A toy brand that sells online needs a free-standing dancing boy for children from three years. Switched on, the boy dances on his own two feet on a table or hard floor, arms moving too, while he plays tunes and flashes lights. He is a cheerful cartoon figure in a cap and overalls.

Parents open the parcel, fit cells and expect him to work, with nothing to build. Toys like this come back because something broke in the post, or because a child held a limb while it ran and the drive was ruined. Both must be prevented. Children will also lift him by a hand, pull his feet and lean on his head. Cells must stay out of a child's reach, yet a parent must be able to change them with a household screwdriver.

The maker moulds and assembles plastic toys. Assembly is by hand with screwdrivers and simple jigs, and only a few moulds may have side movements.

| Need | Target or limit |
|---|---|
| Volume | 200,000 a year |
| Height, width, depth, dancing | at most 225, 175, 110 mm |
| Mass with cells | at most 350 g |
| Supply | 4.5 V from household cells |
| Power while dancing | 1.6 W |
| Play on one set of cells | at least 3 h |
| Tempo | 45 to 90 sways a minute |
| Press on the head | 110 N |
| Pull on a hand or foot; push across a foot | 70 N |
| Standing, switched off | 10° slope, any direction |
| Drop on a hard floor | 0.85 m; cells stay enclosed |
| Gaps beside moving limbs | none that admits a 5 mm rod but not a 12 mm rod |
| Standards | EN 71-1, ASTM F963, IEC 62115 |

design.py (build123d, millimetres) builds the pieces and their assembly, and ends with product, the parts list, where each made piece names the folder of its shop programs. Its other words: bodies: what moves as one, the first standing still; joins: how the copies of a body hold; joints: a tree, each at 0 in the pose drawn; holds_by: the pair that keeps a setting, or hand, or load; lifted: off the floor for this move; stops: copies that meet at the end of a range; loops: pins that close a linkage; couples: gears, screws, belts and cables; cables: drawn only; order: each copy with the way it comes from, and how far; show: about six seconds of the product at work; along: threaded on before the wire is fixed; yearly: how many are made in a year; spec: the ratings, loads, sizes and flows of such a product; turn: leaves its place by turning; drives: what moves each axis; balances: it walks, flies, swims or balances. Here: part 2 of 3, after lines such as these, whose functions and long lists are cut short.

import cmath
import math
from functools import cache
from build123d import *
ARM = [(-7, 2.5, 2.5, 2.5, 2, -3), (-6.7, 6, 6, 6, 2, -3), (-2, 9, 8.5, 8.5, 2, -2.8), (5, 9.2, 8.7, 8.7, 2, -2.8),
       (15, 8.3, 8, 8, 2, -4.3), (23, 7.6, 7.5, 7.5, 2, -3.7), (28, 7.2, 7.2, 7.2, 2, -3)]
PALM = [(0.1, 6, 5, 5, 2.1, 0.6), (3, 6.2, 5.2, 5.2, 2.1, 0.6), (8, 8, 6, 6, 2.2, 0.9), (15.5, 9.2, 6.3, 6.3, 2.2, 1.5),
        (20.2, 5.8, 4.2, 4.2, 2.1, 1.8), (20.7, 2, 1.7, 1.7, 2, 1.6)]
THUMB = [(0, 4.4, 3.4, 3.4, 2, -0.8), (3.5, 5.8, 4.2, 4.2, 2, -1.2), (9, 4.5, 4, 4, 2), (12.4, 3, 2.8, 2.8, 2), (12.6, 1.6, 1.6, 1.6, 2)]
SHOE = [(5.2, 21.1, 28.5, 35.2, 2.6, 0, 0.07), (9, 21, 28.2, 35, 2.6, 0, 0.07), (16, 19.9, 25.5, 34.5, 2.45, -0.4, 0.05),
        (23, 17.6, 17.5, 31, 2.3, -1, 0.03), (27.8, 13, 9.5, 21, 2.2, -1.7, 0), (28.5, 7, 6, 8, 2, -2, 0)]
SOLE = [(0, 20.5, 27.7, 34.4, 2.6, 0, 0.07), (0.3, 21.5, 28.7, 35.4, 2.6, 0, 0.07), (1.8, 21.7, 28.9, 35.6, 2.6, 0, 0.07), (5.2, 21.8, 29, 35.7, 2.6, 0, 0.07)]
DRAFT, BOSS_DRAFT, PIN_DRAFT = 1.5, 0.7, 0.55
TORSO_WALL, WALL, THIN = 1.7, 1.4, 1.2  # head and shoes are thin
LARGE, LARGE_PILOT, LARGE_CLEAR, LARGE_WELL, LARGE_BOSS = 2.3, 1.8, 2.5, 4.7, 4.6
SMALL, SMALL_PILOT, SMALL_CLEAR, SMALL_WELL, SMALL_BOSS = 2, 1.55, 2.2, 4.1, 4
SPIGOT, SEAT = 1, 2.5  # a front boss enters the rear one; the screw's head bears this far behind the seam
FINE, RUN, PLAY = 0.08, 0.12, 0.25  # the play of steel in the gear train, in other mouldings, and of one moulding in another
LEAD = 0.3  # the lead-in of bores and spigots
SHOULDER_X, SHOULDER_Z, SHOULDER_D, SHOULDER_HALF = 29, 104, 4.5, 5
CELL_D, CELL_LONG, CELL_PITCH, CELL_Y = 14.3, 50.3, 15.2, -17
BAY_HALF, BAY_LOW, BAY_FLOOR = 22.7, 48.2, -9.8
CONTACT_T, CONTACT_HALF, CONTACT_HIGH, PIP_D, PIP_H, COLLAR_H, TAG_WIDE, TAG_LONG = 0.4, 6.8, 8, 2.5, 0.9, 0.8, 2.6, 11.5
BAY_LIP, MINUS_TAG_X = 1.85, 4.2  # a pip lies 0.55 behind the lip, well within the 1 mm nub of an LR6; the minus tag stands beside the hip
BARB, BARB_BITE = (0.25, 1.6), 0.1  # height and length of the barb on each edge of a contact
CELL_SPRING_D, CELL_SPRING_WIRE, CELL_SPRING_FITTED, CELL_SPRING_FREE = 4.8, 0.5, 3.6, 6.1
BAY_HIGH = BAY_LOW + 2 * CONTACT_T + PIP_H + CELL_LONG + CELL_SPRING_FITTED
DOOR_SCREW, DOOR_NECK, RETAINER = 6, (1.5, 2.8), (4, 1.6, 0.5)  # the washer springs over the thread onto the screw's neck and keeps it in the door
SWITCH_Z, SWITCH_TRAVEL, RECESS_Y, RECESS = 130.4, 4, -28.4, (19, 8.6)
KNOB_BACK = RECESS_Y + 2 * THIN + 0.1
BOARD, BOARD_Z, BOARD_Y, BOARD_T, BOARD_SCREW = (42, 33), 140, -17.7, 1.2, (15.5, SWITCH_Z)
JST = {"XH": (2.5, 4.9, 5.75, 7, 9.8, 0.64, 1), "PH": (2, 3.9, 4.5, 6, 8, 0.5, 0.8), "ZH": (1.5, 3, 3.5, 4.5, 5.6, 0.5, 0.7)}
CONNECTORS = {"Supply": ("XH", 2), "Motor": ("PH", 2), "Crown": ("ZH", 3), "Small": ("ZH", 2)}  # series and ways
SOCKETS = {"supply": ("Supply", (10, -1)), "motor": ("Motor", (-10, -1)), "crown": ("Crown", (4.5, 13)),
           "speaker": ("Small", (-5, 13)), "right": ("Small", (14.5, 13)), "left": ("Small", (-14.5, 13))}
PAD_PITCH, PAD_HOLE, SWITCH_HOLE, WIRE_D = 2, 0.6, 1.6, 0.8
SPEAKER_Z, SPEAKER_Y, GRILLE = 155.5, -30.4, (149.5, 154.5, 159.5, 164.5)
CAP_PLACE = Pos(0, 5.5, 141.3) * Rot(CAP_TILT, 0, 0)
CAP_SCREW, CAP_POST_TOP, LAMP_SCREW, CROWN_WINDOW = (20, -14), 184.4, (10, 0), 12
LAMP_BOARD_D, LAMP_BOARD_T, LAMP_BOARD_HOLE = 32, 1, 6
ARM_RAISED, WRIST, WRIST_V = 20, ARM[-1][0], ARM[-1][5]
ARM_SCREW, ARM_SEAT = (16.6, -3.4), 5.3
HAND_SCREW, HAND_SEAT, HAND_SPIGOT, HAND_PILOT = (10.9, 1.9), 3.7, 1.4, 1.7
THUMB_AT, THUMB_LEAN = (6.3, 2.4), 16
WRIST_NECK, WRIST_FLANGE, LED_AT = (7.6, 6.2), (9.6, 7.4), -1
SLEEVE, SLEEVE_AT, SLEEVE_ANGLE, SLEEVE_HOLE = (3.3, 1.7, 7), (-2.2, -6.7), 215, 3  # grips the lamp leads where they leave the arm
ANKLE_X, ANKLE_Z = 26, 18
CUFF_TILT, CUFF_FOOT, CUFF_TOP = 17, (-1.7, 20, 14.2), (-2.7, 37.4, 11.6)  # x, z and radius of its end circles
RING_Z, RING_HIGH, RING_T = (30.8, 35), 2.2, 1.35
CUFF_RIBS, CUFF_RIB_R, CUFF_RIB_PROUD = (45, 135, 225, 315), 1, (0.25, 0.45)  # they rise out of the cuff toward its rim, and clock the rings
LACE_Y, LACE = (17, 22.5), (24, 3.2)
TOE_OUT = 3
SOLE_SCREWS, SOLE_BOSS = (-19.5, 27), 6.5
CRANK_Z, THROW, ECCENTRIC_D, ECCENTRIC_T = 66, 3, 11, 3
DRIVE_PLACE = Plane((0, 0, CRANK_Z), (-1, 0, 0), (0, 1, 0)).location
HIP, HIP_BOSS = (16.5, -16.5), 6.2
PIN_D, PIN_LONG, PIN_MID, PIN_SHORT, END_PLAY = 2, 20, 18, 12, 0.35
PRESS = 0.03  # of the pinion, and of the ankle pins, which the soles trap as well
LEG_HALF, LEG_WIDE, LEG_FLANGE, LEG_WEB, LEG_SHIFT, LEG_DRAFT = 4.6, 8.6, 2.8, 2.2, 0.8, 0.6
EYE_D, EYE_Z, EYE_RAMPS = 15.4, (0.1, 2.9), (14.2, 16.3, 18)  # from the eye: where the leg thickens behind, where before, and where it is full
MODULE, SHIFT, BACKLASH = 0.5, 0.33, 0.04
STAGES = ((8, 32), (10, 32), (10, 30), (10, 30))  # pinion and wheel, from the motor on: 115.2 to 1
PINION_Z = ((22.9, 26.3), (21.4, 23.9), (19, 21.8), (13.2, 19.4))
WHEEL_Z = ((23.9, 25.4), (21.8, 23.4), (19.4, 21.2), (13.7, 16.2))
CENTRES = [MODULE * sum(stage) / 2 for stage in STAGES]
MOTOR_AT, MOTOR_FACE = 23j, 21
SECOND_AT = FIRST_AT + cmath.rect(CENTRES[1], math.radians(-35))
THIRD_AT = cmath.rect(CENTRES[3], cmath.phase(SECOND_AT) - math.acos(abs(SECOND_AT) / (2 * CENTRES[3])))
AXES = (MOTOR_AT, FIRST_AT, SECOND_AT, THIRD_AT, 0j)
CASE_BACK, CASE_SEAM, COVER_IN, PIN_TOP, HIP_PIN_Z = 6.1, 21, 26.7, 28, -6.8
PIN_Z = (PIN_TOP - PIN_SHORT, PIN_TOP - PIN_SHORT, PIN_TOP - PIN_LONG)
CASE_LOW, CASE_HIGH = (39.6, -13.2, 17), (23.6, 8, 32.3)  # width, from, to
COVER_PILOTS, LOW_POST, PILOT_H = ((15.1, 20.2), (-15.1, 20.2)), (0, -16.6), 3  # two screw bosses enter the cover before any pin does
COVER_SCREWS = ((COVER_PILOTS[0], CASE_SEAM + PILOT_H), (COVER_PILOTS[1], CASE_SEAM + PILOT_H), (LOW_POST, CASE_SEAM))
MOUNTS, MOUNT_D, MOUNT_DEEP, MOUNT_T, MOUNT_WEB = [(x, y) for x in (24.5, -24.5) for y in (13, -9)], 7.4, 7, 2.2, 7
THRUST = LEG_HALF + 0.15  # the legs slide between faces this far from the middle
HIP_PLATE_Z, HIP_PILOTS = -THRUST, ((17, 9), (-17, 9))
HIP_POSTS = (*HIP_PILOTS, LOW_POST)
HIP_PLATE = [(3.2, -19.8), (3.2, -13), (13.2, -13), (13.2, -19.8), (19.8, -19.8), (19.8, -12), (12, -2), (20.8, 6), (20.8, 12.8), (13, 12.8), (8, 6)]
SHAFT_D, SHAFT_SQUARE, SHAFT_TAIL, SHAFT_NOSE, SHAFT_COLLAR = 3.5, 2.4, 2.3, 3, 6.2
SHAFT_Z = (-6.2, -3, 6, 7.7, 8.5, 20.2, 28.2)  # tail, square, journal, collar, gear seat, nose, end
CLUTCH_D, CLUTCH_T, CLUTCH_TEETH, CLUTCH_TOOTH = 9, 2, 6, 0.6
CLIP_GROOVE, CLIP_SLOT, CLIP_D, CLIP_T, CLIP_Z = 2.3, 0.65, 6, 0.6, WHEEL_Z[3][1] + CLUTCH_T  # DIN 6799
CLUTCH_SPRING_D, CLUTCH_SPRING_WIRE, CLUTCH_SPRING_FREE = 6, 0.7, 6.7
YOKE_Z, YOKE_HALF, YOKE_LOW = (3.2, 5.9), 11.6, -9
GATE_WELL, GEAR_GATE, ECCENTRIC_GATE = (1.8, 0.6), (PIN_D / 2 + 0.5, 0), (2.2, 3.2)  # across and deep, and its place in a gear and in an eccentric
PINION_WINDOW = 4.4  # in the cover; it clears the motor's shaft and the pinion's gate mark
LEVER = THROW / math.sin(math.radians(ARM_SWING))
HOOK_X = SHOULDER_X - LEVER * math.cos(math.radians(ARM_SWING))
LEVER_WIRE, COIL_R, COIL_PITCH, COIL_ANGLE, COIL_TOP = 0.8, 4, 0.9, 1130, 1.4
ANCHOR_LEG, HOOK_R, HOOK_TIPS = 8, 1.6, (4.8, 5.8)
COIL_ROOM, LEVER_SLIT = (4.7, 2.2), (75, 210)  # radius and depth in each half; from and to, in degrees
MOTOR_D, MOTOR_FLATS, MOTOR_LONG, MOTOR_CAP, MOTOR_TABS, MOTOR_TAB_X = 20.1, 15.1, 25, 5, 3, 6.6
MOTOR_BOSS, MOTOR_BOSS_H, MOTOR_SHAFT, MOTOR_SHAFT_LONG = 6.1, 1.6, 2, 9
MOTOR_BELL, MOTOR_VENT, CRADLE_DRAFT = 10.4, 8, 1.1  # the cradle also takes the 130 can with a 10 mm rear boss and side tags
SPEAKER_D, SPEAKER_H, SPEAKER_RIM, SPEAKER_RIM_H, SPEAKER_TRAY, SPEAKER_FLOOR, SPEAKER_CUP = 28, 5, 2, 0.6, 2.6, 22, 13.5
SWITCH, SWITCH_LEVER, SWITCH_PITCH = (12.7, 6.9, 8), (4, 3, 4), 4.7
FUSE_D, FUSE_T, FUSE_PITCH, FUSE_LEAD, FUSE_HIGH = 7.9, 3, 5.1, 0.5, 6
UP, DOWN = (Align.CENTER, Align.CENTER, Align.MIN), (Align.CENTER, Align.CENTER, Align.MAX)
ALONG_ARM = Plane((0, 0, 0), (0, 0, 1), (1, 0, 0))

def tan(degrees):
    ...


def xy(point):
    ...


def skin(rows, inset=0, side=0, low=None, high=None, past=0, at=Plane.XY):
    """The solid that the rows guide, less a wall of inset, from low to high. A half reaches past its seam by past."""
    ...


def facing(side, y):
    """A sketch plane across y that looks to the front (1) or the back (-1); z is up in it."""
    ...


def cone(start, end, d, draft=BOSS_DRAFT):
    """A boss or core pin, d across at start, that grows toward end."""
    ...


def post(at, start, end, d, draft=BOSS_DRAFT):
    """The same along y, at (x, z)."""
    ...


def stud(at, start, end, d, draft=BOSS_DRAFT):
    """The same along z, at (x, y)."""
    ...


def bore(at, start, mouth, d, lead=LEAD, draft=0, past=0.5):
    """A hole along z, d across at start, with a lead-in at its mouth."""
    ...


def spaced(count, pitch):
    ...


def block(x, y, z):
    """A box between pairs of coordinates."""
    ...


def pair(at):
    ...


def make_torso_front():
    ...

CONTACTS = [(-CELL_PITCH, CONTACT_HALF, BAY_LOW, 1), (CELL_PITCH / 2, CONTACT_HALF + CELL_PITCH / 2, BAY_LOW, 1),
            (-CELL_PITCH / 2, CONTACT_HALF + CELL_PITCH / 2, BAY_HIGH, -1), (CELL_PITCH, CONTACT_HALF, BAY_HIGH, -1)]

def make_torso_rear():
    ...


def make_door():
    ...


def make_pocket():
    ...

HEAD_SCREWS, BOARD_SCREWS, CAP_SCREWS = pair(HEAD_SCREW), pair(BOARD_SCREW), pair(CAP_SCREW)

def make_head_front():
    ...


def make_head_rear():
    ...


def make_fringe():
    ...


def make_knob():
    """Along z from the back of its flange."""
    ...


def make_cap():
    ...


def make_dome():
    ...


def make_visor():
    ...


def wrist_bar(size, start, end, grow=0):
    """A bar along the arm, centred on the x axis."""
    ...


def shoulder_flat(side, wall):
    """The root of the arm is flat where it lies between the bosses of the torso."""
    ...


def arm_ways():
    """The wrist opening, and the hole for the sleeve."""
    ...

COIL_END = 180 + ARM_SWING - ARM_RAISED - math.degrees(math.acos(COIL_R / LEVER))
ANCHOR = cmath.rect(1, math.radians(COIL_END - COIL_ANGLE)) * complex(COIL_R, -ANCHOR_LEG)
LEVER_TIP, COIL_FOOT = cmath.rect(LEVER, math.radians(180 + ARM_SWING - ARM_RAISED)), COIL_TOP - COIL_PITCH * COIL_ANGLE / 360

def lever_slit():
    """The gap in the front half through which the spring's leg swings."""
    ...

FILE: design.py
def make_right_arm_spring():
    """From a hook in the arm, three turns round the pivot's boss, to the hook that runs in the yoke."""
    turns = Plane.XZ.offset(-COIL_TOP) * Rot(0, 0, COIL_END) * Edge.make_helix(COIL_PITCH, COIL_TOP - COIL_FOOT, COIL_R, lefthand=True)
    with BuildPart() as spring:
        with BuildLine() as path:
            add(turns)
            for end, at, y, tip in ((1, ANCHOR, COIL_FOOT, HOOK_TIPS[0]), (0, LEVER_TIP, COIL_TOP, HOOK_TIPS[1])):
                FilletPolyline(turns @ end, (at.real, y, at.imag), (at.real, tip, at.imag), radius=HOOK_R)
        with BuildSketch(Plane(path.wire() @ 0, z_dir=path.wire() % 0)):
            Circle(LEVER_WIRE / 2)
        sweep(path=path.wire(), is_frenet=True)
    return spring.part


def make_left_arm_spring():
    return left(make_right_arm_spring())


@cache
def arm_half(side):
    """Half of the right arm, along x from the shoulder pivot."""
    with BuildPart() as arm:
        add(post((0, 0), 0, side * (SHOULDER_HALF - 0.5), SHOULDER_D + 2.2))
        if side > 0:
            add(post(xy(ANCHOR), 0.4, 10, LEVER_WIRE + 2.3))  # holds the spring's hook
        add(post(ARM_SCREW, -SPIGOT, 10, SMALL_BOSS) if side > 0 else post(ARM_SCREW, 0, -10, SMALL_WELL + 2.1))
        add(skin(ARM, WALL / 2, -side, past=2, at=ALONG_ARM), mode=Mode.INTERSECT)
        with BuildPart():
            add(skin(ARM, side=-side, at=ALONG_ARM))
            add(shoulder_flat(side, 0), mode=Mode.SUBTRACT)
            add(post((0, 0), -side, side * COIL_ROOM[1], 2 * COIL_ROOM[0], 0), mode=Mode.SUBTRACT)
            if side > 0:
                add(lever_slit(), mode=Mode.SUBTRACT)
            with BuildPart(mode=Mode.SUBTRACT):
                add(skin(ARM, WALL, -side, high=WRIST - WALL, past=1.5, at=ALONG_ARM))
                add(shoulder_flat(side, WALL), mode=Mode.SUBTRACT)
        if side > 0:
            add(post(ARM_SCREW, 6, -2, SMALL_PILOT, 0), mode=Mode.SUBTRACT)
            add(post(xy(ANCHOR), HOOK_TIPS[0] + 0.2, -1, LEVER_WIRE + RUN), mode=Mode.SUBTRACT)
        else:
            add(post(ARM_SCREW, -ARM_SEAT, -12, SMALL_WELL, 3), mode=Mode.SUBTRACT)
            add(post(ARM_SCREW, -SPIGOT, 1, SMALL_BOSS + PLAY), mode=Mode.SUBTRACT)
            add(post(ARM_SCREW, 1, -7, SMALL_CLEAR, 0), mode=Mode.SUBTRACT)
        add(post((0, 0), -8, 8, SHOULDER_D + 0.05 + PLAY, 0), mode=Mode.SUBTRACT)
        add(arm_ways(), mode=Mode.SUBTRACT)
    return arm.part


def led_seat():
    """A 3 mm LED lies in the wrist, held by its flange."""
    return [cone((-20, 0, 0), (4, 0, 0), 3.2, 0), cone((LED_AT - 0.1, 0, 0), (LED_AT + 1.1, 0, 0), 4, 0)]


@cache
def hand_half(side):
    """Half of the right mitten, along x from the wrist."""
    thumb = Plane((THUMB_AT[0], 0, THUMB_AT[1]), (1, 0, 0), (0, 0, 1)).rotated((0, THUMB_LEAN, 0))
    with BuildPart() as hand:
        add(post(HAND_SCREW, -HAND_SPIGOT, 8, SMALL_BOSS) if side > 0 else post(HAND_SCREW, 0, -8, SMALL_WELL + 2.1))
        add(skin(PALM, THIN / 2, -side, past=1.5, at=ALONG_ARM), mode=Mode.INTERSECT)
        with BuildPart():
            add(wrist_bar(WRIST_NECK, -WALL - 0.5, 0.6))  # neck and flange
            add(wrist_bar(WRIST_FLANGE, -WALL - 1.4, -WALL - 0.1))
            add(block((-9, 9), (0, -side * 9), (-9, 9)), mode=Mode.SUBTRACT)
            add(skin(PALM, side=-side, at=ALONG_ARM))
            add(skin(THUMB, side=side, at=thumb))
            add(skin(PALM, THIN, -side, low=PALM[0][0] + THIN, past=1, at=ALONG_ARM), mode=Mode.SUBTRACT)
            add(skin(THUMB, THIN, side, low=1, past=0.5, at=thumb), mode=Mode.SUBTRACT)
        if side > 0:
            add(post(HAND_SCREW, 4.85, -2, HAND_PILOT - 0.08), mode=Mode.SUBTRACT)
        else:
            add(post(HAND_SCREW, -HAND_SEAT, -12, SMALL_WELL, 3), mode=Mode.SUBTRACT)
            add(post(HAND_SCREW, -HAND_SPIGOT, 1, SMALL_BOSS + PLAY), mode=Mode.SUBTRACT)
            add(post(HAND_SCREW, 1, -7, SMALL_CLEAR, 0), mode=Mode.SUBTRACT)
        for tool in led_seat():
            add(tool, mode=Mode.SUBTRACT)
    return hand.part


def left(part):
    with BuildPart() as mirrored:
        add(part)
        mirror(about=Plane.YZ, mode=Mode.REPLACE)
    return mirrored.part


def make_right_arm_front():
    return arm_half(1)


def make_right_arm_rear():
    return arm_half(-1)


def make_left_arm_front():
    return left(arm_half(1))


def make_left_arm_rear():
    return left(arm_half(-1))


def make_right_hand_front():
    return hand_half(1)


def make_right_hand_rear():
    return hand_half(-1)


def make_left_hand_front():
    return left(hand_half(1))


def make_left_hand_rear():
    return left(hand_half(-1))


# ---------------------------------------------------------------- shoes

def cuff_circle(z):
    """The slanted plane and the radius of the right cuff at a height."""
    share = (z - CUFF_FOOT[1]) / (CUFF_TOP[1] - CUFF_FOOT[1])
    x, _, r = (a + (b - a) * share for a, b in zip(CUFF_FOOT, CUFF_TOP))
    return Plane((x, 0, z), (0, 1, 0), (-math.sin(math.radians(CUFF_TILT)), 0, math.cos(math.radians(CUFF_TILT)))), r


def cuff(low, high, grow=0):
    return Solid.make_loft([Wire.make_circle(r + grow, plane) for plane, r in map(cuff_circle, (low, high))], True)


def cuff_ribs(low, grow=0):
    """Round ribs that lie mostly sunk in the cuff, from low to its rim."""
    def circle(z, angle):
        plane, r = cuff_circle(z)
        share = (z - RING_Z[0]) / (CUFF_TOP[1] - RING_Z[0])
        out = r - CUFF_RIB_R + CUFF_RIB_PROUD[0] + (CUFF_RIB_PROUD[1] - CUFF_RIB_PROUD[0]) * share
        return Wire.make_circle(CUFF_RIB_R + grow, Plane(plane.from_local_coords(xy(cmath.rect(out, math.radians(angle)))), plane.x_dir, plane.z_dir))

    return [Solid.make_loft([circle(z, angle) for z in (low, CUFF_TOP[1])], True) for angle in CUFF_RIBS]


SPLAYED = Plane.XY.rotated((0, 0, -TOE_OUT))
SOLE_POSTS = [xy(cmath.rect(y, math.radians(90 - TOE_OUT))) for y in SOLE_SCREWS]
SOLE_SEAT = SOLE_BOSS - SPIGOT - WALL


@cache
def make_right_shoe():
    with BuildPart() as shoe:
        add([stud(at, SOLE_BOSS - SPIGOT, 32, SMALL_BOSS + 0.2) for at in SOLE_POSTS])
        for way in (1, -1):  # ribs that keep the ankle pin down
            with BuildSketch(Plane.XY.offset(ANKLE_Z + PIN_D / 2 + 0.15)):
                with Locations((0, way * (LEG_HALF + 6))):
                    Rectangle(1.1, 8)
            extrude(amount=25, taper=-BOSS_DRAFT)
        with BuildPart(mode=Mode.INTERSECT):
            add(skin(SHOE, THIN / 2, low=SOLE_BOSS - SPIGOT - 1, at=SPLAYED))
            add(cuff(CUFF_FOOT[1], CUFF_TOP[1] - 0.3, -WALL / 2))
        with BuildPart():
            with BuildSketch(SPLAYED.offset(20)):  # laces
                with Locations(*[(-1, y) for y in LACE_Y]):
                    SlotOverall(*LACE)
            extrude(amount=15)
            add(skin(SHOE, -0.9, at=SPLAYED), mode=Mode.INTERSECT)
            add(skin(SHOE, at=SPLAYED))
            add(cuff(RING_Z[0] - RING_HIGH / 2, CUFF_TOP[1], RING_T + 0.4), mode=Mode.SUBTRACT)  # seat of the lower ring
            add(cuff(CUFF_FOOT[1], CUFF_TOP[1]))
            add(cuff_ribs(CUFF_FOOT[1] + 1))
            add(skin(SHOE, THIN, low=SHOE[0][0] - 1, at=SPLAYED), mode=Mode.SUBTRACT)
            add(cuff(CUFF_FOOT[1] - 0.5, CUFF_TOP[1] + 1, -WALL), mode=Mode.SUBTRACT)
        add([stud(at, 14, 4, SMALL_PILOT - 0.15) for at in SOLE_POSTS], mode=Mode.SUBTRACT)
    return shoe.part


def make_left_shoe():
    return left(make_right_shoe())


@cache
def make_right_sole():
    with BuildPart() as sole:
        add(skin(SOLE, at=SPLAYED))
        add(skin([(z, a - inset, back - inset, front - inset, *rest) for _, a, back, front, *rest in SOLE[-1:] for z, inset in ((THIN, 1.7), (THIN + 5, 1.6))], at=SPLAYED), mode=Mode.SUBTRACT)
        add([stud(at, SOLE_BOSS, 1, SMALL_WELL + 2.2) for at in SOLE_POSTS])
        for way in (1, -1):  # saddles for the ankle pin
            with BuildSketch(Plane.XY.offset(1)):
                with Locations((0, way * (LEG_HALF + 1))):
                    Rectangle(18, 1.8)
            with BuildSketch(Plane.XY.offset(ANKLE_Z + 2.5)):
                with Locations((0, way * (LEG_HALF + 1))):
                    Rectangle(7, 1.4)
            loft(ruled=True)
            with BuildSketch(Plane.XY.offset(1)):  # and a stop at each of its ends
                with Locations((0, way * (PIN_MID / 2 + 0.85))):
                    Rectangle(6, 1.6)
            with BuildSketch(Plane.XY.offset(ANKLE_Z + PIN_D / 2 - 0.2)):
                with Locations((0, way * (PIN_MID / 2 + 0.85))):
                    Rectangle(3, 1.2)
            loft(ruled=True)
            with BuildSketch(Plane.XY.offset(1)):  # a web between the two
                with Locations((0, way * (LEG_HALF + PIN_MID / 2 + 1.85) / 2)):
                    Rectangle(1.5, PIN_MID / 2 - LEG_HALF)
            extrude(amount=ANKLE_Z - PIN_D / 2 - 1.3, taper=0.55)
        with BuildSketch(Plane.XZ):
            with Locations((0, ANKLE_Z + 3)):
                SlotCenterToCenter(6, PIN_D + RUN, rotation=90)
            Polygon((0, ANKLE_Z - 0.5), (2.4, ANKLE_Z + 3), (-2.4, ANKLE_Z + 3), align=None)  # lead-in
        extrude(amount=8, both=True, mode=Mode.SUBTRACT)
        add([stud(at, SOLE_SEAT, -1, SMALL_WELL) for at in SOLE_POSTS], mode=Mode.SUBTRACT)
        add([stud(at, SOLE_BOSS - SPIGOT, SOLE_BOSS + 1, SMALL_BOSS + 0.2 + PLAY) for at in SOLE_POSTS], mode=Mode.SUBTRACT)
        add([stud(at, 0, SOLE_BOSS + 1, SMALL_CLEAR, 0) for at in SOLE_POSTS], mode=Mode.SUBTRACT)
    return sole.part


def make_left_sole():
    return left(make_right_sole())


def ankle_ring(z):
    with BuildPart() as ring:
        add(cuff(z - RING_HIGH / 2, z + RING_HIGH / 2, RING_T))
        fillet(edges().filter_by(lambda edge: edge.is_closed), 0.4)
        add(cuff(z - RING_HIGH, z + RING_HIGH, 0.03), mode=Mode.SUBTRACT)
        add(cuff_ribs(z - RING_HIGH, 0.05), mode=Mode.SUBTRACT)
    return ring.part


def make_lower_ring():
    return ankle_ring(RING_Z[0])


def make_upper_ring():
    return ankle_ring(RING_Z[1])


# ---------------------------------------------------------------- drive

def gear_face(teeth, shift):
    """Involute teeth of 20 degrees, the first on +x. The wheels' tips are long, so that they mesh whatever the play."""
    pitch = MODULE * teeth / 2
    base, root, tip = pitch * math.cos(math.radians(20)), pitch - MODULE * (1.25 - shift), pitch + MODULE * (1 + shift - 0.1 * (teeth < 10) + 0.1 * (teeth > 10))

    def half_angle(r):
        pressure = math.acos(min(base / r, 1))
        thick = MODULE * (math.pi / 2 + 2 * shift * tan(20)) - BACKLASH
        return thick / (2 * pitch) + tan(20) - math.radians(20) - math.tan(pressure) + pressure

    def at(tooth, r, way):
        return xy(cmath.rect(r, 2 * math.pi * tooth / teeth + way * half_angle(r)))

    foot, outline = max(base, root), []
    for k in range(teeth):
        for way in (-1, 1):
            outline.append(Edge.make_three_point_arc(*(at(k, r, way) for r in (foot, (foot + tip) / 2, tip))))
            if foot > root:
                outline.append(Edge.make_line(at(k, root, way), at(k, foot, way)))
        outline += [Edge.make_line(at(k, tip, -1), at(k, tip, 1)), Edge.make_line(at(k, root, 1), at(k + 1, root, -1))]
    face = Face(Wire(outline))
    return face if face.normal_at().Z > 0 else -face


def make_pinion():
    """Pressed on the motor's round shaft, as its maker asks."""
    with BuildPart() as pinion:
        with BuildSketch():
            add(gear_face(STAGES[0][0], SHIFT))
        extrude(amount=PINION_Z[0][1] - PINION_Z[0][0])
        add(bore((0, 0), 5, 0, MOTOR_SHAFT - PRESS, 0.1), mode=Mode.SUBTRACT)
    return pinion.part


def gate_well(at, face):
    """A dimple in a face that looks up, which keeps the gate's mark below what runs on it."""
    return stud(at, face - GATE_WELL[1], face + 0.5, GATE_WELL[0], DRAFT)


def compound_gear(stage, hub):
    """The wheel of one stage on the pinion of the next, from the pinion's end."""
    (low, high), top = PINION_Z[stage + 1], WHEEL_Z[stage][1]
    end = COVER_IN - 0.2 if hub else top
    with BuildPart() as gear:
        with BuildSketch():
            add(gear_face(STAGES[stage + 1][0], SHIFT))
        extrude(amount=high - low)
        with BuildSketch(Plane.XY.offset(high - low)):
            add(gear_face(STAGES[stage][1], -SHIFT))
        extrude(amount=top - high)
        if hub:
            add(stud((0, 0), end - low, top - low, 3.8))
        add(bore((0, 0), 15, 0, PIN_D + FINE), mode=Mode.SUBTRACT)
        add(gate_well(GEAR_GATE, end - low), mode=Mode.SUBTRACT)
    return gear.part


def make_first_gear():
    return compound_gear(0, True)


def make_second_gear():
    return compound_gear(1, True)


def make_third_gear():
    return compound_gear(2, False)


def clutch_teeth(z, play):
    """Radial teeth of 90 degrees that point down from z."""
    with BuildPart() as teeth:
        for k in range(CLUTCH_TEETH):
            with BuildSketch(Plane.YZ.rotated((0, 0, 360 * k / CLUTCH_TEETH)).offset(2.5 - play)):
                Polygon((-0.15, z - CLUTCH_TOOTH - play), (0.15, z - CLUTCH_TOOTH - play), (CLUTCH_TOOTH + 0.15 + play, z), (-CLUTCH_TOOTH - 0.15 - play, z), align=None)
            extrude(amount=1.8 + 2 * play)
    return teeth.part


def make_output_gear():
    thick = WHEEL_Z[3][1] - WHEEL_Z[3][0]
    with BuildPart() as gear:
        with BuildSketch():
            add(gear_face(STAGES[3][1], -SHIFT))
        extrude(amount=thick)
        add(bore((0, 0), thick + 1, 0, SHAFT_D + FINE), mode=Mode.SUBTRACT)
        add(clutch_teeth(thick, 0.05), mode=Mode.SUBTRACT)
    return gear.part


def make_clutch_ring():
    with BuildPart() as ring:
        Cylinder(CLUTCH_D / 2, CLUTCH_T, align=UP)
        chamfer(edges().group_by(Axis.Z)[-1], 0.3)
        add(clutch_teeth(0, 0))
        Hole(SHAFT_D / 2 - 0.04)
    return ring.part


def coil(outer, wire, fitted):
    with BuildPart() as spring:
        with BuildSketch():
            Circle(outer / 2)
            Circle(outer / 2 - wire, mode=Mode.SUBTRACT)
        extrude(amount=fitted)
    return spring.part


def make_clutch_spring():
    return coil(CLUTCH_SPRING_D, CLUTCH_SPRING_WIRE, WHEEL_Z[3][0] - SHAFT_Z[4])


def shaft_profile():
    tail, square, journal, collar, seat, nose, end = SHAFT_Z
    return [(0, tail), (SHAFT_TAIL / 2 - 0.3, tail), (SHAFT_TAIL / 2, tail + 0.3), (SHAFT_TAIL / 2, square - 0.2), (SHAFT_D / 2, square + 0.6), (SHAFT_D / 2, collar),
            (SHAFT_COLLAR / 2, collar), (SHAFT_COLLAR / 2, seat), (SHAFT_D / 2, seat), (SHAFT_D / 2, nose - 0.2), (SHAFT_NOSE / 2, nose + 0.3),
            (SHAFT_NOSE / 2, end - 0.3), (SHAFT_NOSE / 2 - 0.3, end), (0, end)]


def make_crank_shaft():
    """Knurled under the clutch ring and grooved for the clip that backs it; the square clocks the three eccentrics."""
    with BuildPart() as shaft:
        with BuildSketch(Plane.XZ):
            Polygon(*shaft_profile(), align=None)
        revolve(axis=Axis.Z)
        with BuildSketch(Plane.XY.offset(SHAFT_Z[0])):
            Circle(SHAFT_D)
            Rectangle(SHAFT_SQUARE, SHAFT_SQUARE, mode=Mode.SUBTRACT)
        extrude(amount=SHAFT_Z[2] - SHAFT_Z[0], mode=Mode.SUBTRACT)
        with BuildSketch(Plane.XY.offset(CLIP_Z)):
            Circle(SHAFT_D)
            Circle(CLIP_GROOVE / 2, mode=Mode.SUBTRACT)
        extrude(amount=CLIP_SLOT, mode=Mode.SUBTRACT)
    return shaft.part


def make_eccentric():
    with BuildPart() as eccentric:
        with Locations((THROW, 0)):
            Cylinder(ECCENTRIC_D / 2, ECCENTRIC_T, align=UP)
        chamfer(edges().filter_by(GeomType.CIRCLE), 0.3)
        with BuildSketch():
            Rectangle(SHAFT_SQUARE + RUN, SHAFT_SQUARE + RUN)
            with Locations((THROW + 1.5, 0)):
                Circle(2)  # core-out
        extrude(amount=ECCENTRIC_T, mode=Mode.SUBTRACT)
        add(gate_well(ECCENTRIC_GATE, ECCENTRIC_T), mode=Mode.SUBTRACT)
    return eccentric.part


def motor_face(grow):
    with BuildSketch() as outline:
        Circle(MOTOR_D / 2 + grow)
        Rectangle(2 * MOTOR_D, MOTOR_FLATS + 2 * grow, mode=Mode.INTERSECT)
    return outline.sketch


def case_tub(start, end, inset, parts=(CASE_LOW, CASE_HIGH)):
    """The outline that case and cover share, drafted from start to end."""
    way = 1 if end > start else -1
    with BuildPart() as tub:
        for wide, low, high in parts:
            with BuildSketch(Plane((0, (low + high) / 2, start), (1, 0, 0), (0, 0, way))):
                RectangleRounded(wide - 2 * inset, high - low - 2 * inset, 5 - inset)
            extrude(amount=abs(end - start), taper=BOSS_DRAFT)
    return tub.part


HIPS = pair(HIP)
MOTOR_BACK = MOTOR_FACE - MOTOR_LONG


def motor_vent():
    """The slot along the cradle's upper flat, which lets the motor's heat out."""
    with BuildPart() as vent:
        with BuildSketch(Plane.XY.offset(MOTOR_BACK)):
            with Locations((0, MOTOR_AT.imag + MOTOR_FLATS / 2 + 0.5)):
                Rectangle(MOTOR_VENT, 4)
        extrude(amount=MOTOR_LONG + 1, taper=-1)
    return vent.part


def make_gear_case():
    floor = CASE_BACK + WALL
    with BuildPart() as case:
        for start, deep, wide, mode in ((CASE_SEAM, MOUNT_DEEP, MOUNT_D, Mode.ADD), (CASE_SEAM - MOUNT_T, MOUNT_DEEP, MOUNT_D - 2.5, Mode.SUBTRACT)):  # cupped ears for the torso
            with BuildSketch(Plane.XY.offset(start)):
                with Locations(*[(x - math.copysign(4.5, x), y) for x, y in MOUNTS]):
                    SlotCenterToCenter(9, wide)
            extrude(amount=-deep, taper=BOSS_DRAFT if mode == Mode.ADD else -BOSS_DRAFT, mode=mode)
        add(case_tub(CASE_SEAM, CASE_BACK, 0))
        with BuildSketch(Plane((*xy(MOTOR_AT), CASE_BACK), (1, 0, 0), (0, 0, -1))):  # motor cup, whose flanks guide the yoke
            add(motor_face(YOKE_HALF - 0.1 - MOTOR_D / 2 - 0.05))
        extrude(amount=CASE_BACK - MOTOR_BACK + THIN, taper=BOSS_DRAFT)
        with BuildSketch(Plane.XY.offset(CASE_SEAM)):  # bosses for the hip pins; their ends are the legs' thrust faces
            with Locations(*[(x, y + 2.5) for x, y in HIPS]):
                SlotCenterToCenter(5, HIP_BOSS, rotation=90)
        extrude(amount=THRUST - CASE_SEAM, taper=BOSS_DRAFT)
        with BuildSketch(Plane.XY.offset(CASE_SEAM)):  # webs for the cover screws
            with Locations(*[(x * 0.93, y * 0.93) for x, y in COVER_PILOTS]):
                Circle(2.8)
        extrude(amount=-WALL)
        with BuildSketch(Plane.XY.offset(CASE_SEAM)):  # and for the low post
            with Locations((0, LOW_POST[1] + 2.5)):
                Rectangle(3.2, 4)
        extrude(amount=CASE_BACK - CASE_SEAM, taper=BOSS_DRAFT)
        add([stud(at, CASE_SEAM - 5.3, CASE_SEAM, SMALL_BOSS + 0.2) for at in COVER_PILOTS])
        add([stud(at, CASE_SEAM + PILOT_H, CASE_SEAM, SMALL_BOSS - 0.1) for at in COVER_PILOTS])
        add(stud(LOW_POST, HIP_PLATE_Z, CASE_SEAM, SMALL_BOSS, PIN_DRAFT))
        add(case_tub(CASE_SEAM + 1, floor, THIN, [CASE_LOW]), mode=Mode.SUBTRACT)
        add([stud(xy(at), z[0] - 0.2, floor - 0.2, 4) for at, z in zip(AXES[1:], PINION_Z[1:])])
        with BuildSketch(Plane.XY.offset(YOKE_Z[0])):  # lower guides of the yoke
            with Locations(*pair((YOKE_HALF + 0.1 + WALL / 2, 0))):
                SlotOverall(6, WALL, rotation=90)
        extrude(amount=CASE_BACK - YOKE_Z[0], taper=-BOSS_DRAFT)
        add([stud(at, HIP_PLATE_Z, CASE_BACK, SMALL_BOSS) for at in HIP_PILOTS])
        with BuildSketch(Plane.XY.offset(HIP_PLATE_Z + PILOT_H + 0.3)):  # webs that stiffen those posts
            with Locations(*HIP_PILOTS):
                Rectangle(THIN, 11)
        extrude(amount=CASE_BACK - HIP_PLATE_Z - PILOT_H, taper=-BOSS_DRAFT)
        with BuildSketch(Plane((*xy(MOTOR_AT), CASE_SEAM + 1), (1, 0, 0), (0, 0, -1))):  # cradle for a 130 can
            add(motor_face(0.1 + (CASE_SEAM + 1 - MOTOR_BACK) * tan(CRADLE_DRAFT)))
        extrude(amount=CASE_SEAM + 1 - MOTOR_BACK, taper=CRADLE_DRAFT, mode=Mode.SUBTRACT)
        add(motor_vent(), mode=Mode.SUBTRACT)
        with BuildSketch(Plane.XY.offset(MOTOR_BACK + 1)):
            with Locations(xy(MOTOR_AT)):
                Circle(MOTOR_BELL / 2)
                SlotCenterToCenter(2 * MOTOR_TAB_X, 3.2)
        extrude(amount=-3, mode=Mode.SUBTRACT)
        add(bore((0, 0), CASE_BACK - 1, floor, SHAFT_D + FINE), mode=Mode.SUBTRACT)
        add([bore(xy(at), z, top[0] - 0.2, PIN_D + 0.01) for at, z, top in zip(AXES[1:4], PIN_Z, PINION_Z[1:])], mode=Mode.SUBTRACT)
        add([stud(xy(at), PIN_Z[0] - THIN, CASE_BACK - 1, 1.8) for at in AXES[1:3]], mode=Mode.SUBTRACT)  # core-outs
        add([stud(at, HIP_PIN_Z + PIN_MID + THIN, CASE_SEAM + 1, HIP_BOSS - 2 * WALL) for at in HIPS], mode=Mode.SUBTRACT)
        add([bore(at, HIP_PIN_Z + PIN_MID, THRUST, PIN_D, draft=PIN_DRAFT) for at in HIPS], mode=Mode.SUBTRACT)
        add([stud(at, HIP_PLATE_Z + 9, HIP_PLATE_Z - 1, SMALL_PILOT - 0.15) for at in HIP_POSTS], mode=Mode.SUBTRACT)
        add([stud(at, z - 7.2, z + 1, SMALL_PILOT - 0.1) for at, z in COVER_SCREWS], mode=Mode.SUBTRACT)
        add([stud(at, CASE_SEAM - 3, CASE_SEAM + 1, LARGE_CLEAR, 0) for at in MOUNTS], mode=Mode.SUBTRACT)
    return case.part

def make_gear_cover():
    top = COVER_IN + THIN
    with BuildPart() as cover:
        with BuildPart():  # a collar centres the motor and holds it down; it is open toward the first gear
            add(stud(xy(MOTOR_AT), MOTOR_FACE + PLAY, COVER_IN + 0.3, MOTOR_BOSS + 2.8))
            add(bore(xy(MOTOR_AT), COVER_IN + 1, MOTOR_FACE + PLAY, MOTOR_BOSS, 2 * LEAD, PIN_DRAFT), mode=Mode.SUBTRACT)
            add(block((-9, 9), (10, MOTOR_AT.imag - 0.9), (20, 30)), mode=Mode.SUBTRACT)
        add(stud(xy(THIRD_AT + 3.2 * (THIRD_AT - SECOND_AT) / CENTRES[2]), WHEEL_Z[2][1] + 0.2, COVER_IN + 0.3, 2))  # keeps the third gear down
        with BuildPart():
            add(case_tub(CASE_SEAM, top, 0))
            with BuildSketch(Plane.XY.offset(CASE_SEAM)):
                with Locations((0, LOW_POST[1] + 0.6)):
                    Circle(3.3)
            extrude(amount=WALL)
            add([stud((x - math.copysign(0.8, x), y - 0.8), CASE_SEAM + PILOT_H + WALL, CASE_SEAM, SMALL_BOSS + 4.8) for x, y in COVER_PILOTS])  # cups over the pilots
            add(case_tub(CASE_SEAM - 1, COVER_IN, THIN), mode=Mode.SUBTRACT)
        add([stud(xy(at), SHAFT_Z[-1] + END_PLAY + 1.1, top - 0.2, d + 2.4) for at, d in zip(AXES[1:], (PIN_D, PIN_D, PIN_D, SHAFT_NOSE))])
        add([bore(xy(at), PIN_TOP + END_PLAY, COVER_IN, PIN_D + FINE / 2) for at in AXES[1:4]], mode=Mode.SUBTRACT)
        add(bore((0, 0), SHAFT_Z[-1] + END_PLAY, COVER_IN, SHAFT_NOSE + FINE), mode=Mode.SUBTRACT)
        add(stud(xy(MOTOR_AT), COVER_IN - 1, top + 1, PINION_WINDOW, 0), mode=Mode.SUBTRACT)
        add([bore(at, CASE_SEAM + PILOT_H, CASE_SEAM, SMALL_BOSS, 0.5, PIN_DRAFT) for at in COVER_PILOTS], mode=Mode.SUBTRACT)
        add([stud(at, z - 1, z + 3, SMALL_CLEAR, 0) for at, z in COVER_SCREWS], mode=Mode.SUBTRACT)
    return cover.part


def make_hip_plate():
    back, eye_face = HIP_PLATE_Z - WALL, SHAFT_Z[1] - 0.25
    with BuildPart() as plate:
        with BuildSketch(Plane.XY.offset(back)):
            Polygon(*HIP_PLATE, *[(-x, y) for x, y in HIP_PLATE[::-1]], align=None)
            fillet(vertices(), 2.5)
        extrude(amount=WALL)
        with BuildSketch(Plane.XY.offset(HIP_PLATE_Z)):  # bearing of the shaft's tail, with ribs that back the eye of the rear leg
            Circle(2.8)
            SlotOverall(20, THIN)
        extrude(amount=eye_face - HIP_PLATE_Z)
        add([stud(at, HIP_PLATE_Z + PILOT_H, HIP_PLATE_Z, SMALL_BOSS + 2.6) for at in HIP_PILOTS])  # sockets for the case's posts
        add([bore(at, HIP_PLATE_Z, HIP_PLATE_Z + PILOT_H, SMALL_BOSS + RUN, draft=BOSS_DRAFT) for at in HIP_PILOTS], mode=Mode.SUBTRACT)
        add([stud(at, HIP_PIN_Z - END_PLAY - 1, back + 0.2, 4.6) for at in HIPS])
        add([bore(at, HIP_PIN_Z - END_PLAY, HIP_PLATE_Z, PIN_D + FINE) for at in HIPS], mode=Mode.SUBTRACT)
        add(bore((0, 0), back - 1, eye_face, SHAFT_TAIL + RUN), mode=Mode.SUBTRACT)
        add([stud(at, back - 1, HIP_PLATE_Z + 1, SMALL_CLEAR, 0) for at in HIP_POSTS], mode=Mode.SUBTRACT)
    return plate.part


def make_yoke():
    """Drawn about the eccentric that lifts it."""
    reach = SHOULDER_Z - CRANK_Z
    with BuildPart() as yoke:
        with BuildSketch(Plane.XY.offset(YOKE_Z[0])):
            half = [(YOKE_HALF - 5.6, YOKE_LOW), (YOKE_HALF - 0.1, YOKE_LOW + 5), (YOKE_HALF - 0.1, 7), (YOKE_HALF + 3.4, 19), (YOKE_HALF + 3.4, reach - 7), (HOOK_X + 2.4, reach - 2),
                    (HOOK_X + 2.4, reach + 2.4), (YOKE_HALF, reach + 2.4), (YOKE_HALF, 17), (7, 9)]
            Polygon(*half, *[(-x, y) for x, y in half[::-1]], align=None)
            fillet(vertices(), 1.5)
            SlotCenterToCenter(2 * THROW + 0.4, ECCENTRIC_D + PLAY, mode=Mode.SUBTRACT)
            with Locations(*pair(((HOOK_X + SHOULDER_X - LEVER) / 2, reach))):  # for the hooks of the arm springs
                SlotCenterToCenter(1.6, LEVER_WIRE + PLAY, mode=Mode.SUBTRACT)
        extrude(amount=YOKE_Z[1] - YOKE_Z[0])
    return yoke.part


HIP_FROM_EYE, ANKLE_FROM_EYE = complex(*HIP) + THROW, complex(ANKLE_X + THROW, ANKLE_Z - CRANK_Z)
SLOT_WAY, SLOT_HALF = HIP_FROM_EYE / abs(HIP_FROM_EYE), THROW + 0.4
SLOT_AT = SLOT_WAY * abs(complex(*HIP))
KNEE = SLOT_AT + SLOT_HALF * SLOT_WAY
SHANK_WAY = (ANKLE_FROM_EYE - KNEE) / abs(ANKLE_FROM_EYE - KNEE)
HEEL = ANKLE_FROM_EYE + 1j * LEG_SHIFT * SHANK_WAY


def leg_outline():
    """Straight flanks from the eye to the knee, and from there to the heel."""
    flank = cmath.rect(1, math.acos((EYE_D - LEG_WIDE) / 2 / abs(KNEE)))
    corners = [at + r * SLOT_WAY * way for at, r, way in ((0, EYE_D / 2, 1 / flank), (KNEE, LEG_WIDE / 2, 1 / flank), (KNEE, LEG_WIDE / 2, flank), (0, EYE_D / 2, flank))]
    with BuildSketch() as outline:
        Circle(EYE_D / 2)
        Polygon(*map(xy, corners), align=None)
        SlotCenterPoint(xy((KNEE + HEEL) / 2), xy(HEEL), LEG_WIDE)
    return outline.sketch


def make_leg():
    """Drawn about its eye, which is thin and lies to one side, so that the two legs cross on the crank. Hip and shank have the full depth."""
    seam, (behind, before, full) = EYE_Z[0], EYE_RAMPS
    with BuildPart() as leg:
        for way in (1, -1):
            with BuildSketch(Plane.XY.offset(seam)):
                add(leg_outline())
                SlotCenterPoint(xy(SLOT_AT), xy(KNEE), PIN_D + RUN, mode=Mode.SUBTRACT)  # runs on the hip pin
            extrude(amount=way * LEG_HALF - seam, taper=LEG_DRAFT)
            with BuildSketch(Plane.XY.offset(way * LEG_WEB / 2)):  # the shank is ribbed
                SlotCenterPoint(xy((KNEE + HEEL) / 2 - SHANK_WAY / 2), xy(HEEL - 6 * SHANK_WAY), LEG_WIDE - 2 * LEG_FLANGE)
            extrude(amount=way * LEG_HALF, taper=-LEG_DRAFT, mode=Mode.SUBTRACT)
        with BuildSketch(Plane((0, 0, 0), (*xy(SLOT_WAY), 0), (*xy(-1j * SLOT_WAY), 0))):
            Polygon((-EYE_D, EYE_Z[1]), (before, EYE_Z[1]), (full, LEG_HALF), (full, LEG_HALF + 1), (-EYE_D, LEG_HALF + 1), align=None)
            Polygon((-EYE_D, -LEG_HALF - 1), (full, -LEG_HALF - 1), (full, -LEG_HALF), (behind, seam), (-EYE_D, seam), align=None)
        extrude(amount=EYE_D, both=True, mode=Mode.SUBTRACT)
        add(bore((0, 0), -1, EYE_Z[1], ECCENTRIC_D + PLAY), mode=Mode.SUBTRACT)
        add(bore(xy(ANKLE_FROM_EYE), -LEG_HALF - 1, LEG_HALF, PIN_D - PRESS), mode=Mode.SUBTRACT)
    return leg.part


# ---------------------------------------------------------------- electrics

LAMP_PADS = [(x, CROWN_WINDOW) for x in spaced(CONNECTORS["Crown"][1], PAD_PITCH)]


def socket_pins(name):
    kind, (x, y) = SOCKETS[name]
    series, ways = CONNECTORS[kind]
    return [(x + u, y) for u in spaced(ways, JST[series][0])]


def make_main_board():
    with BuildPart() as board:
        with BuildSketch():
            RectangleRounded(*BOARD, 2)
            with Locations(*[(x, z - BOARD_Z) for x, z in BOARD_SCREWS]):
                Circle(SMALL_CLEAR / 2, mode=Mode.SUBTRACT)
            with Locations((0, SWITCH_Z - BOARD_Z)), GridLocations(SWITCH_PITCH, 0, 3, 1):
                Circle(SWITCH_HOLE / 2, mode=Mode.SUBTRACT)
            for name, (kind, _) in SOCKETS.items():
                with Locations(*socket_pins(name)):
                    Circle(JST[CONNECTORS[kind][0]][-1] / 2, mode=Mode.SUBTRACT)
        extrude(amount=BOARD_T)
    return board.part


def make_lamp_board():
    with BuildPart() as board:
        with BuildSketch():
            Circle(LAMP_BOARD_D / 2)
            Circle(LAMP_BOARD_HOLE / 2, mode=Mode.SUBTRACT)
            with Locations(LAMP_SCREW):
                Circle(SMALL_CLEAR / 2, mode=Mode.SUBTRACT)
            with Locations(*LAMP_PADS):
                Circle(PAD_HOLE / 2, mode=Mode.SUBTRACT)
        extrude(amount=LAMP_BOARD_T)
    return board.part


COLLAR_BORE = CELL_SPRING_D - 2 * CELL_SPRING_WIRE - CONTACT_T - 0.1
TAG_HOLE = TAG_LONG - 1.4


def contact(half, collar=None, pip=None, tag=None):
    """A plate with a collar for a spring, a pip for a cell's plus, or both; a single one has a solder tag."""
    with BuildPart() as plate:
        with BuildSketch():
            RectangleRounded(2 * half, CONTACT_HIGH, 1)
            with Locations(Pos(half, 0), Rot(0, 0, 180) * Pos(half, 0)):  # barbs
                Polygon((0, -BARB[1] / 2), (BARB[0], 0), (0, BARB[1] / 2), align=None)
            if tag is not None:
                with Locations((tag, TAG_LONG / 2)):
                    RectangleRounded(TAG_WIDE, TAG_LONG, 0.5)
                with Locations((tag, TAG_HOLE)):
                    Circle(0.5, mode=Mode.SUBTRACT)
        extrude(amount=CONTACT_T)
        if collar is not None:
            add(stud((collar, 0), 0, CONTACT_T + COLLAR_H, COLLAR_BORE + CONTACT_T, 0))
            add(stud((collar, 0), 0, CONTACT_T + COLLAR_H, COLLAR_BORE, 0), mode=Mode.SUBTRACT)
        if pip is not None:
            add(stud((pip, 0), CONTACT_T + PIP_H, CONTACT_T, PIP_D, 45))
            add(stud((pip, 0), PIP_H, 0, PIP_D, 45), mode=Mode.SUBTRACT)
    return plate.part


def make_bridge_contact():
    return contact(CONTACT_HALF + CELL_PITCH / 2, CELL_PITCH / 2, -CELL_PITCH / 2)


def make_minus_contact():
    return contact(CONTACT_HALF, collar=0, tag=MINUS_TAG_X)


def make_plus_contact():
    return contact(CONTACT_HALF, pip=0, tag=0)


def make_cell_spring():
    return coil(CELL_SPRING_D, CELL_SPRING_WIRE, CELL_SPRING_FITTED)


# ---------------------------------------------------------------- bought parts

def make_cell():
    with BuildPart() as cell:
        Cylinder(CELL_D / 2, CELL_LONG - 1.2, align=UP)
        chamfer(edges().filter_by(GeomType.CIRCLE), 0.4)
        Cylinder(2.55, CELL_LONG, align=UP)
    return cell.part


def make_screw(d, long, tapping=True):
    """A pan head with a cross recess."""
    head, high, point = (0.95 * d, 0.83 * d, 0.8 * d) if tapping else (d, 0.8 * d, 0.12 * d)
    with BuildPart() as screw:
        with BuildSketch(Plane.XZ):
            with BuildLine():
                Polyline((0.6 * d, high), (0, high), (0, -long), (0.1 * d if tapping else 0.38 * d, -long), (d / 2, point - long), (d / 2, 0), (head, 0), (head, 0.5 * high))
                RadiusArc((head, 0.5 * high), (0.6 * d, high), -0.5 * d)
            make_face()
        revolve(axis=Axis.Z)
        with BuildSketch(Plane.XY.offset(high)):
            Rectangle(1.05 * d, 0.24 * d)
            Rectangle(0.24 * d, 1.05 * d)
        extrude(amount=-0.45 * d, mode=Mode.SUBTRACT)
    return screw.part


def make_door_screw():
    """Its neck is thinner than the thread."""
    with BuildPart() as screw:
        add(make_screw(SMALL, DOOR_SCREW, False))
        with BuildSketch():
            Circle(SMALL / 2 + 0.1)
            Circle(DOOR_NECK[0] / 2, mode=Mode.SUBTRACT)
        extrude(amount=-DOOR_NECK[1], mode=Mode.SUBTRACT)
    return screw.part


def connector(kind):
    """The places of its pins, its length, and the other sizes of its series."""
    series, ways = CONNECTORS[kind]
    pitch, beyond, *rest = JST[series]
    return spaced(ways, pitch), pitch * (ways - 1) + beyond, *rest


def make_socket(kind):
    """A shroud with a keyway round its pins; it stands on z = 0."""
    pins, long, deep, high, _, pin, _ = connector(kind)
    with BuildPart() as socket:
        Box(long, deep, high, align=UP)
        with BuildSketch(Plane.XY.offset(high / 4)):
            Rectangle(long - 1, deep - 1)
            Rectangle(1.4, deep, align=(Align.CENTER, Align.MIN))
        extrude(amount=high, mode=Mode.SUBTRACT)
        add([stud((x, 0), -3, high - 1, pin, 0) for x in pins])
    return socket.part


def make_plug(kind):
    """Drawn as it sits in its socket."""
    pins, long, deep, high, mated, pin, _ = connector(kind)
    with BuildPart() as plug:
        with BuildSketch(Plane.XY.offset(high / 4)):
            Rectangle(long - 1, deep - 1)
            Rectangle(1.2, deep / 2, align=(Align.CENTER, Align.MIN))  # key
        extrude(amount=mated - high / 4)
        with Locations((0, 0, mated)):
            Box(long, deep - 1, 0.7, align=DOWN)  # grip
        add([stud((x, 0), 0, high - 0.8, pin, 0) for x in pins], mode=Mode.SUBTRACT)
    return plug.part


def make_ring(outer, inner, long):
    """An insert, a retainer or a sleeve."""
    with BuildPart() as ring:
        Cylinder(outer / 2, long, align=DOWN)
        Hole(inner / 2)
    return ring.part


def make_clip():
    with BuildPart() as clip:
        with BuildSketch():
            Circle(CLIP_D / 2)
            Circle(CLIP_GROOVE / 2, mode=Mode.SUBTRACT)
            Rectangle(CLIP_D, 0.84 * CLIP_GROOVE, align=(Align.MIN, Align.CENTER), mode=Mode.SUBTRACT)
        extrude(amount=CLIP_T)
    return clip.part


def make_fuse():
    """A polymer disc over its two leads, whose ends are bent flat; the first lies on the origin."""
    with BuildPart() as fuse:
        add(post((-FUSE_PITCH / 2, FUSE_HIGH), -FUSE_T / 2, FUSE_T / 2, FUSE_D, 0))
        fillet(edges().filter_by(GeomType.CIRCLE), 1)
        for x in (0, -FUSE_PITCH):
            add(stud((x, 0), FUSE_LEAD / 2, FUSE_HIGH - 1.5, FUSE_LEAD - 0.05, 0))
            add(block((x - FUSE_LEAD / 2, x + FUSE_LEAD / 2), (-1.5, 1.4), (0, FUSE_LEAD)))
    return fuse.part


def make_pin(long):
    with BuildPart() as pin:
        Cylinder(PIN_D / 2, long, align=UP)
        chamfer(edges().filter_by(GeomType.CIRCLE), 0.2)
    return pin.part


def make_led():
    with BuildPart() as led:
        Cylinder(1.5, 5.16, align=UP)
        fillet(edges().group_by(Axis.Z)[-1], 1.4)
        Cylinder(1.9, 1, align=UP)
        with Locations(*pair((1.25, 0))):
            Box(0.5, 0.5, 4, align=DOWN)
    return led.part


def make_motor():
    with BuildPart() as motor:
        extrude(motor_face(0), MOTOR_CAP - MOTOR_LONG)
        fillet(faces().sort_by(Axis.Z)[-1].edges(), 0.9)
        extrude(motor_face(-0.5), -MOTOR_LONG)  # end cap
        Cylinder(MOTOR_BOSS / 2, MOTOR_BOSS_H, align=UP)
        Cylinder(MOTOR_SHAFT / 2 + 0.02, 2 * MOTOR_BOSS_H + 2, mode=Mode.SUBTRACT)
        with Locations((0, 0, -MOTOR_LONG)):
            Cylinder(MOTOR_BOSS / 2, MOTOR_TABS / 2, align=DOWN)  # rear bearing
            with Locations(*pair((MOTOR_TAB_X, 0))):
                Box(0.4, 2, MOTOR_TABS, align=DOWN)  # terminals
    return motor.part


def make_motor_shaft():
    with BuildPart() as shaft:
        add(stud((0, 0), -MOTOR_BOSS_H - 0.9, MOTOR_SHAFT_LONG, MOTOR_SHAFT, 0))
        chamfer(edges().group_by(Axis.Z)[-1], 0.2)
    return shaft.part


def make_capacitor():
    """A ceramic disc whose leads reach the motor's terminals."""
    with BuildPart() as capacitor:
        with Locations((0, -4.5)):
            Cylinder(2, 2)
        fillet(edges().filter_by(GeomType.CIRCLE), 0.7)
        add([cone((way, -4, 0), (way * MOTOR_TAB_X, -4, 0), 0.5, 0) for way in (1, -1)])
        add([cone((way * MOTOR_TAB_X, -4.2, 0), (way * MOTOR_TAB_X, -1, 0), 0.55, 0) for way in (1, -1)])
    return capacitor.part


def make_speaker_basket():
    a, b, g = SPEAKER_D / 2 - SPEAKER_RIM - 0.8, SPEAKER_FLOOR / 2, -SPEAKER_RIM_H
    with BuildPart() as basket:
        with BuildSketch(Plane.XZ):
            with BuildLine():
                Polyline((0, -SPEAKER_TRAY), (b, -SPEAKER_TRAY), (a, g), (SPEAKER_D / 2, g), (SPEAKER_D / 2, g - 0.5), (a + 0.5, g - 0.5),
                         (b + 0.4, -SPEAKER_TRAY - 0.5), (0, -SPEAKER_TRAY - 0.5), close=True)
            make_face()
        revolve(axis=Axis.Z)
        with PolarLocations((SPEAKER_CUP + SPEAKER_FLOOR) / 4, 6):
            Hole(1.1)
        with Locations((0, 0, -SPEAKER_H)):
            Cylinder(SPEAKER_CUP / 2, SPEAKER_H - SPEAKER_TRAY, align=UP)  # the magnet in its cup
    return basket.part


def make_speaker_cone():
    a, g, c = SPEAKER_D / 2 - SPEAKER_RIM, -SPEAKER_RIM_H, SPEAKER_CUP * 0.36
    roll, low = 0.07 * SPEAKER_D, -SPEAKER_TRAY + 0.6
    with BuildPart() as film:
        with BuildSketch(Plane.XZ):
            with BuildLine():
                for up in (0, 0.25):
                    Line((a - 0.02, g + up), (a - 0.8, g + up))
                    ThreePointArc((a - 0.8, g + up), (a - 0.8 - roll / 2, g + up + 0.1 * roll), (a - 0.8 - roll, g + up))
                    Line((a - 0.8 - roll, g + up), (c, low + up))
                    ThreePointArc((c, low + up), (c / 2, low + up + 0.19 * c), (0, low + up + 0.25 * c))
                Line((a - 0.02, g), (a - 0.02, g + 0.25))
                Line((0, low + 0.25 * c), (0, low + 0.25 * c + 0.25))
            make_face()
        revolve(axis=Axis.Z)
    return film.part


def make_speaker_gasket():
    with BuildPart() as gasket:
        Cylinder(SPEAKER_D / 2, SPEAKER_RIM_H, align=DOWN)
        Hole(SPEAKER_D / 2 - SPEAKER_RIM)
    return gasket.part


SPEAKER_TAGS = pair((SPEAKER_CUP / 10, -(SPEAKER_FLOOR + SPEAKER_CUP) / 4))


def make_speaker_terminals():
    with BuildPart() as terminals:
        with Locations((0, SPEAKER_TAGS[0][1], -SPEAKER_TRAY - 0.5)):
            Box(5.1, 3.6, 0.6, align=DOWN)
        with Locations(*[(*at, -SPEAKER_TRAY - 1.1) for at in SPEAKER_TAGS]):
            Cylinder(1.1, 0.2, align=DOWN)  # solder
    return terminals.part


def make_switch_body():
    long, wide, high = SWITCH
    with BuildPart() as body:
        Box(long - 0.4, wide - 0.4, high, align=UP)
        with Locations((0, 0, 0.8)):
            Box(long, wide, high - 0.8, align=UP)  # steel frame
        with Locations((0, 0, high)):
            Box(SWITCH_LEVER[0] + SWITCH_TRAVEL + 0.2, SWITCH_LEVER[1] + 0.2, 2, mode=Mode.SUBTRACT)
        with Locations((0, 0, -1.2)), GridLocations(SWITCH_PITCH, 0, 3, 1):
            Box(1.2, 0.4, 4)
    return body.part


def make_switch_lever():
    with BuildPart() as lever:
        with Locations((-SWITCH_TRAVEL / 2, 0, SWITCH[2] - 0.95)):
            Box(*SWITCH_LEVER[:2], SWITCH_LEVER[2] + 0.95, align=UP)
    return lever.part


# ---------------------------------------------------------------- places

def driven(at, y, way=1):
    """A screw at (x, z) whose head bears at y, driven toward the front (1) or the back (-1)."""
    return facing(-way, y).location * Pos(way * at[0], at[1])


def on_drive(at, z, turn=0, flip=False):
    return DRIVE_PLACE * Pos(*at, z) * Rot(0, 180 * flip, turn)


def gear_turns():
    """How far each gear is turned, from the motor on, so that teeth face gaps."""
    turns = [0]
    for stage in (3, 2, 1, 0):
        (small, large), line = STAGES[stage], math.degrees(cmath.phase(AXES[stage] - AXES[stage + 1]))
        turns.insert(0, line + 180 + 180 / small - (turns[0] - line) * large / small)
    return turns


TURNS = gear_turns()
SIDES = (("right", 1), ("left", -1))
ARM_PLACE = {way: Pos(way * SHOULDER_X, 0, SHOULDER_Z) * Rot(0, -way * ARM_RAISED, 0) for way in (1, -1)}
HAND_PLACE = {way: ARM_PLACE[way] * Pos(way * WRIST, 0, WRIST_V) for way in (1, -1)}
LED_PLACE = {way: HAND_PLACE[way] * Plane((way * LED_AT, 0, 0), (0, 1, 0), (way, 0, 0)).location for way in (1, -1)}
FOOT_PLACE = {way: Pos(way * ANKLE_X, 0, 0) for way in (1, -1)}
RING_PLACE = [FOOT_PLACE[1], FOOT_PLACE[-1] * Rot(0, 0, 180)]
BOARD_PLACE = driven((0, BOARD_Z), BOARD_Y + BOARD_T)
SOCKET_PLACE = {name: BOARD_PLACE * Pos(*at) * Rot(180, 0, 0) for name, (_, at) in SOCKETS.items()}
SMALL_LEADS = [name for name, (kind, _) in SOCKETS.items() if kind == "Small"]
SWITCH_PLACE = driven((0, SWITCH_Z), BOARD_Y)
SPEAKER_PLACE = driven((0, SPEAKER_Z), SPEAKER_Y) * Rot(0, 0, 180)
MOTOR_PLACE = on_drive(xy(MOTOR_AT), MOTOR_FACE)
CONTACT_PLACE = [Pos(x, CELL_Y, z) * turn for (x, _, z, _), turn in zip(CONTACTS, (Rot(), Rot(), Rot(180, 0, 0), Rot(0, 180, 0)))]
FUSE_PLACE = Pos(*(CONTACT_PLACE[3] * Pos(0.9, TAG_HOLE)).position)
SLEEVE_PLACE = {way: ARM_PLACE[way] * Pos(way * SLEEVE_AT[0], 0, SLEEVE_AT[1]) * Rot(0, way * (270 - SLEEVE_ANGLE), 0) for way in (1, -1)}
SPRING_PLACE = [Pos(-CELL_PITCH, CELL_Y, BAY_LOW + CONTACT_T), Pos(0, CELL_Y, BAY_HIGH - CONTACT_T) * Rot(180, 0, 0), Pos(CELL_PITCH, CELL_Y, BAY_LOW + CONTACT_T)]

if __name__ == "__main__":
    large, small, long = make_screw(LARGE, 8), make_screw(SMALL, 8), make_screw(SMALL, 10)
    leg, eccentric, pin, short_pin = make_leg(), make_eccentric(), make_pin(PIN_MID), make_pin(PIN_SHORT)
    small_socket, small_plug = make_socket("Small"), make_plug("Small")
    lower_ring, upper_ring, led = make_lower_ring(), make_upper_ring(), make_led()
    cell, cell_spring, bridge, sleeve = make_cell(), make_cell_spring(), make_bridge_contact(), make_ring(*SLEEVE)
    assembly = Compound(children=[
        Pos() * make_torso_front(),  # Torso front-1
        Pos() * make_torso_rear(),  # Torso rear-1
        Pos() * make_door(),  # Battery door-1
        Pos() * make_pocket(),  # Belly pocket-1
        Pos() * make_head_front(),  # Head front-1
        Pos() * make_head_rear(),  # Head rear-1
        Pos() * make_fringe(),  # Fringe-1
        CAP_PLACE * make_cap(),  # Cap-1
        CAP_PLACE * make_dome(),  # Dome-1
        Pos() * make_visor(),  # Visor-1
        driven((-SWITCH_TRAVEL / 2, SWITCH_Z), KNOB_BACK) * make_knob(),  # Switch knob-1
        ARM_PLACE[1] * make_right_arm_front(),  # Right arm front-1
        ARM_PLACE[1] * make_right_arm_rear(),  # Right arm rear-1
        ARM_PLACE[-1] * make_left_arm_front(),  # Left arm front-1
        ARM_PLACE[-1] * make_left_arm_rear(),  # Left arm rear-1
        ARM_PLACE[1] * make_right_arm_spring(),  # Right arm spring-1
        ARM_PLACE[-1] * make_left_arm_spring(),  # Left arm spring-1
        *[SLEEVE_PLACE[way] * sleeve for way in (1, -1)],  # Lead sleeve
        HAND_PLACE[1] * make_right_hand_front(),  # Right hand front-1
        HAND_PLACE[1] * make_right_hand_rear(),  # Right hand rear-1
        HAND_PLACE[-1] * make_left_hand_front(),  # Left hand front-1
        HAND_PLACE[-1] * make_left_hand_rear(),  # Left hand rear-1
        *[LED_PLACE[way] * led for way in (1, -1)],  # Hand LED
        *[on_drive((way * THROW, 0), 0, flip=way > 0) * leg for way in (1, -1)],  # Leg
        FOOT_PLACE[1] * make_right_shoe(),  # Right shoe-1
        FOOT_PLACE[-1] * make_left_shoe(),  # Left shoe-1
        FOOT_PLACE[1] * make_right_sole(),  # Right sole-1
        FOOT_PLACE[-1] * make_left_sole(),  # Left sole-1
        *[place * lower_ring for place in RING_PLACE],  # Lower ankle ring
        *[place * upper_ring for place in RING_PLACE],  # Upper ankle ring
        *[driven((way * ANKLE_X, ANKLE_Z), PIN_MID / 2) * pin for way in (1, -1)],  # Ankle pin
        DRIVE_PLACE * make_gear_case(),  # Gear case-1
        DRIVE_PLACE * make_gear_cover(),  # Gear cover-1
        DRIVE_PLACE * make_hip_plate(),  # Hip plate-1
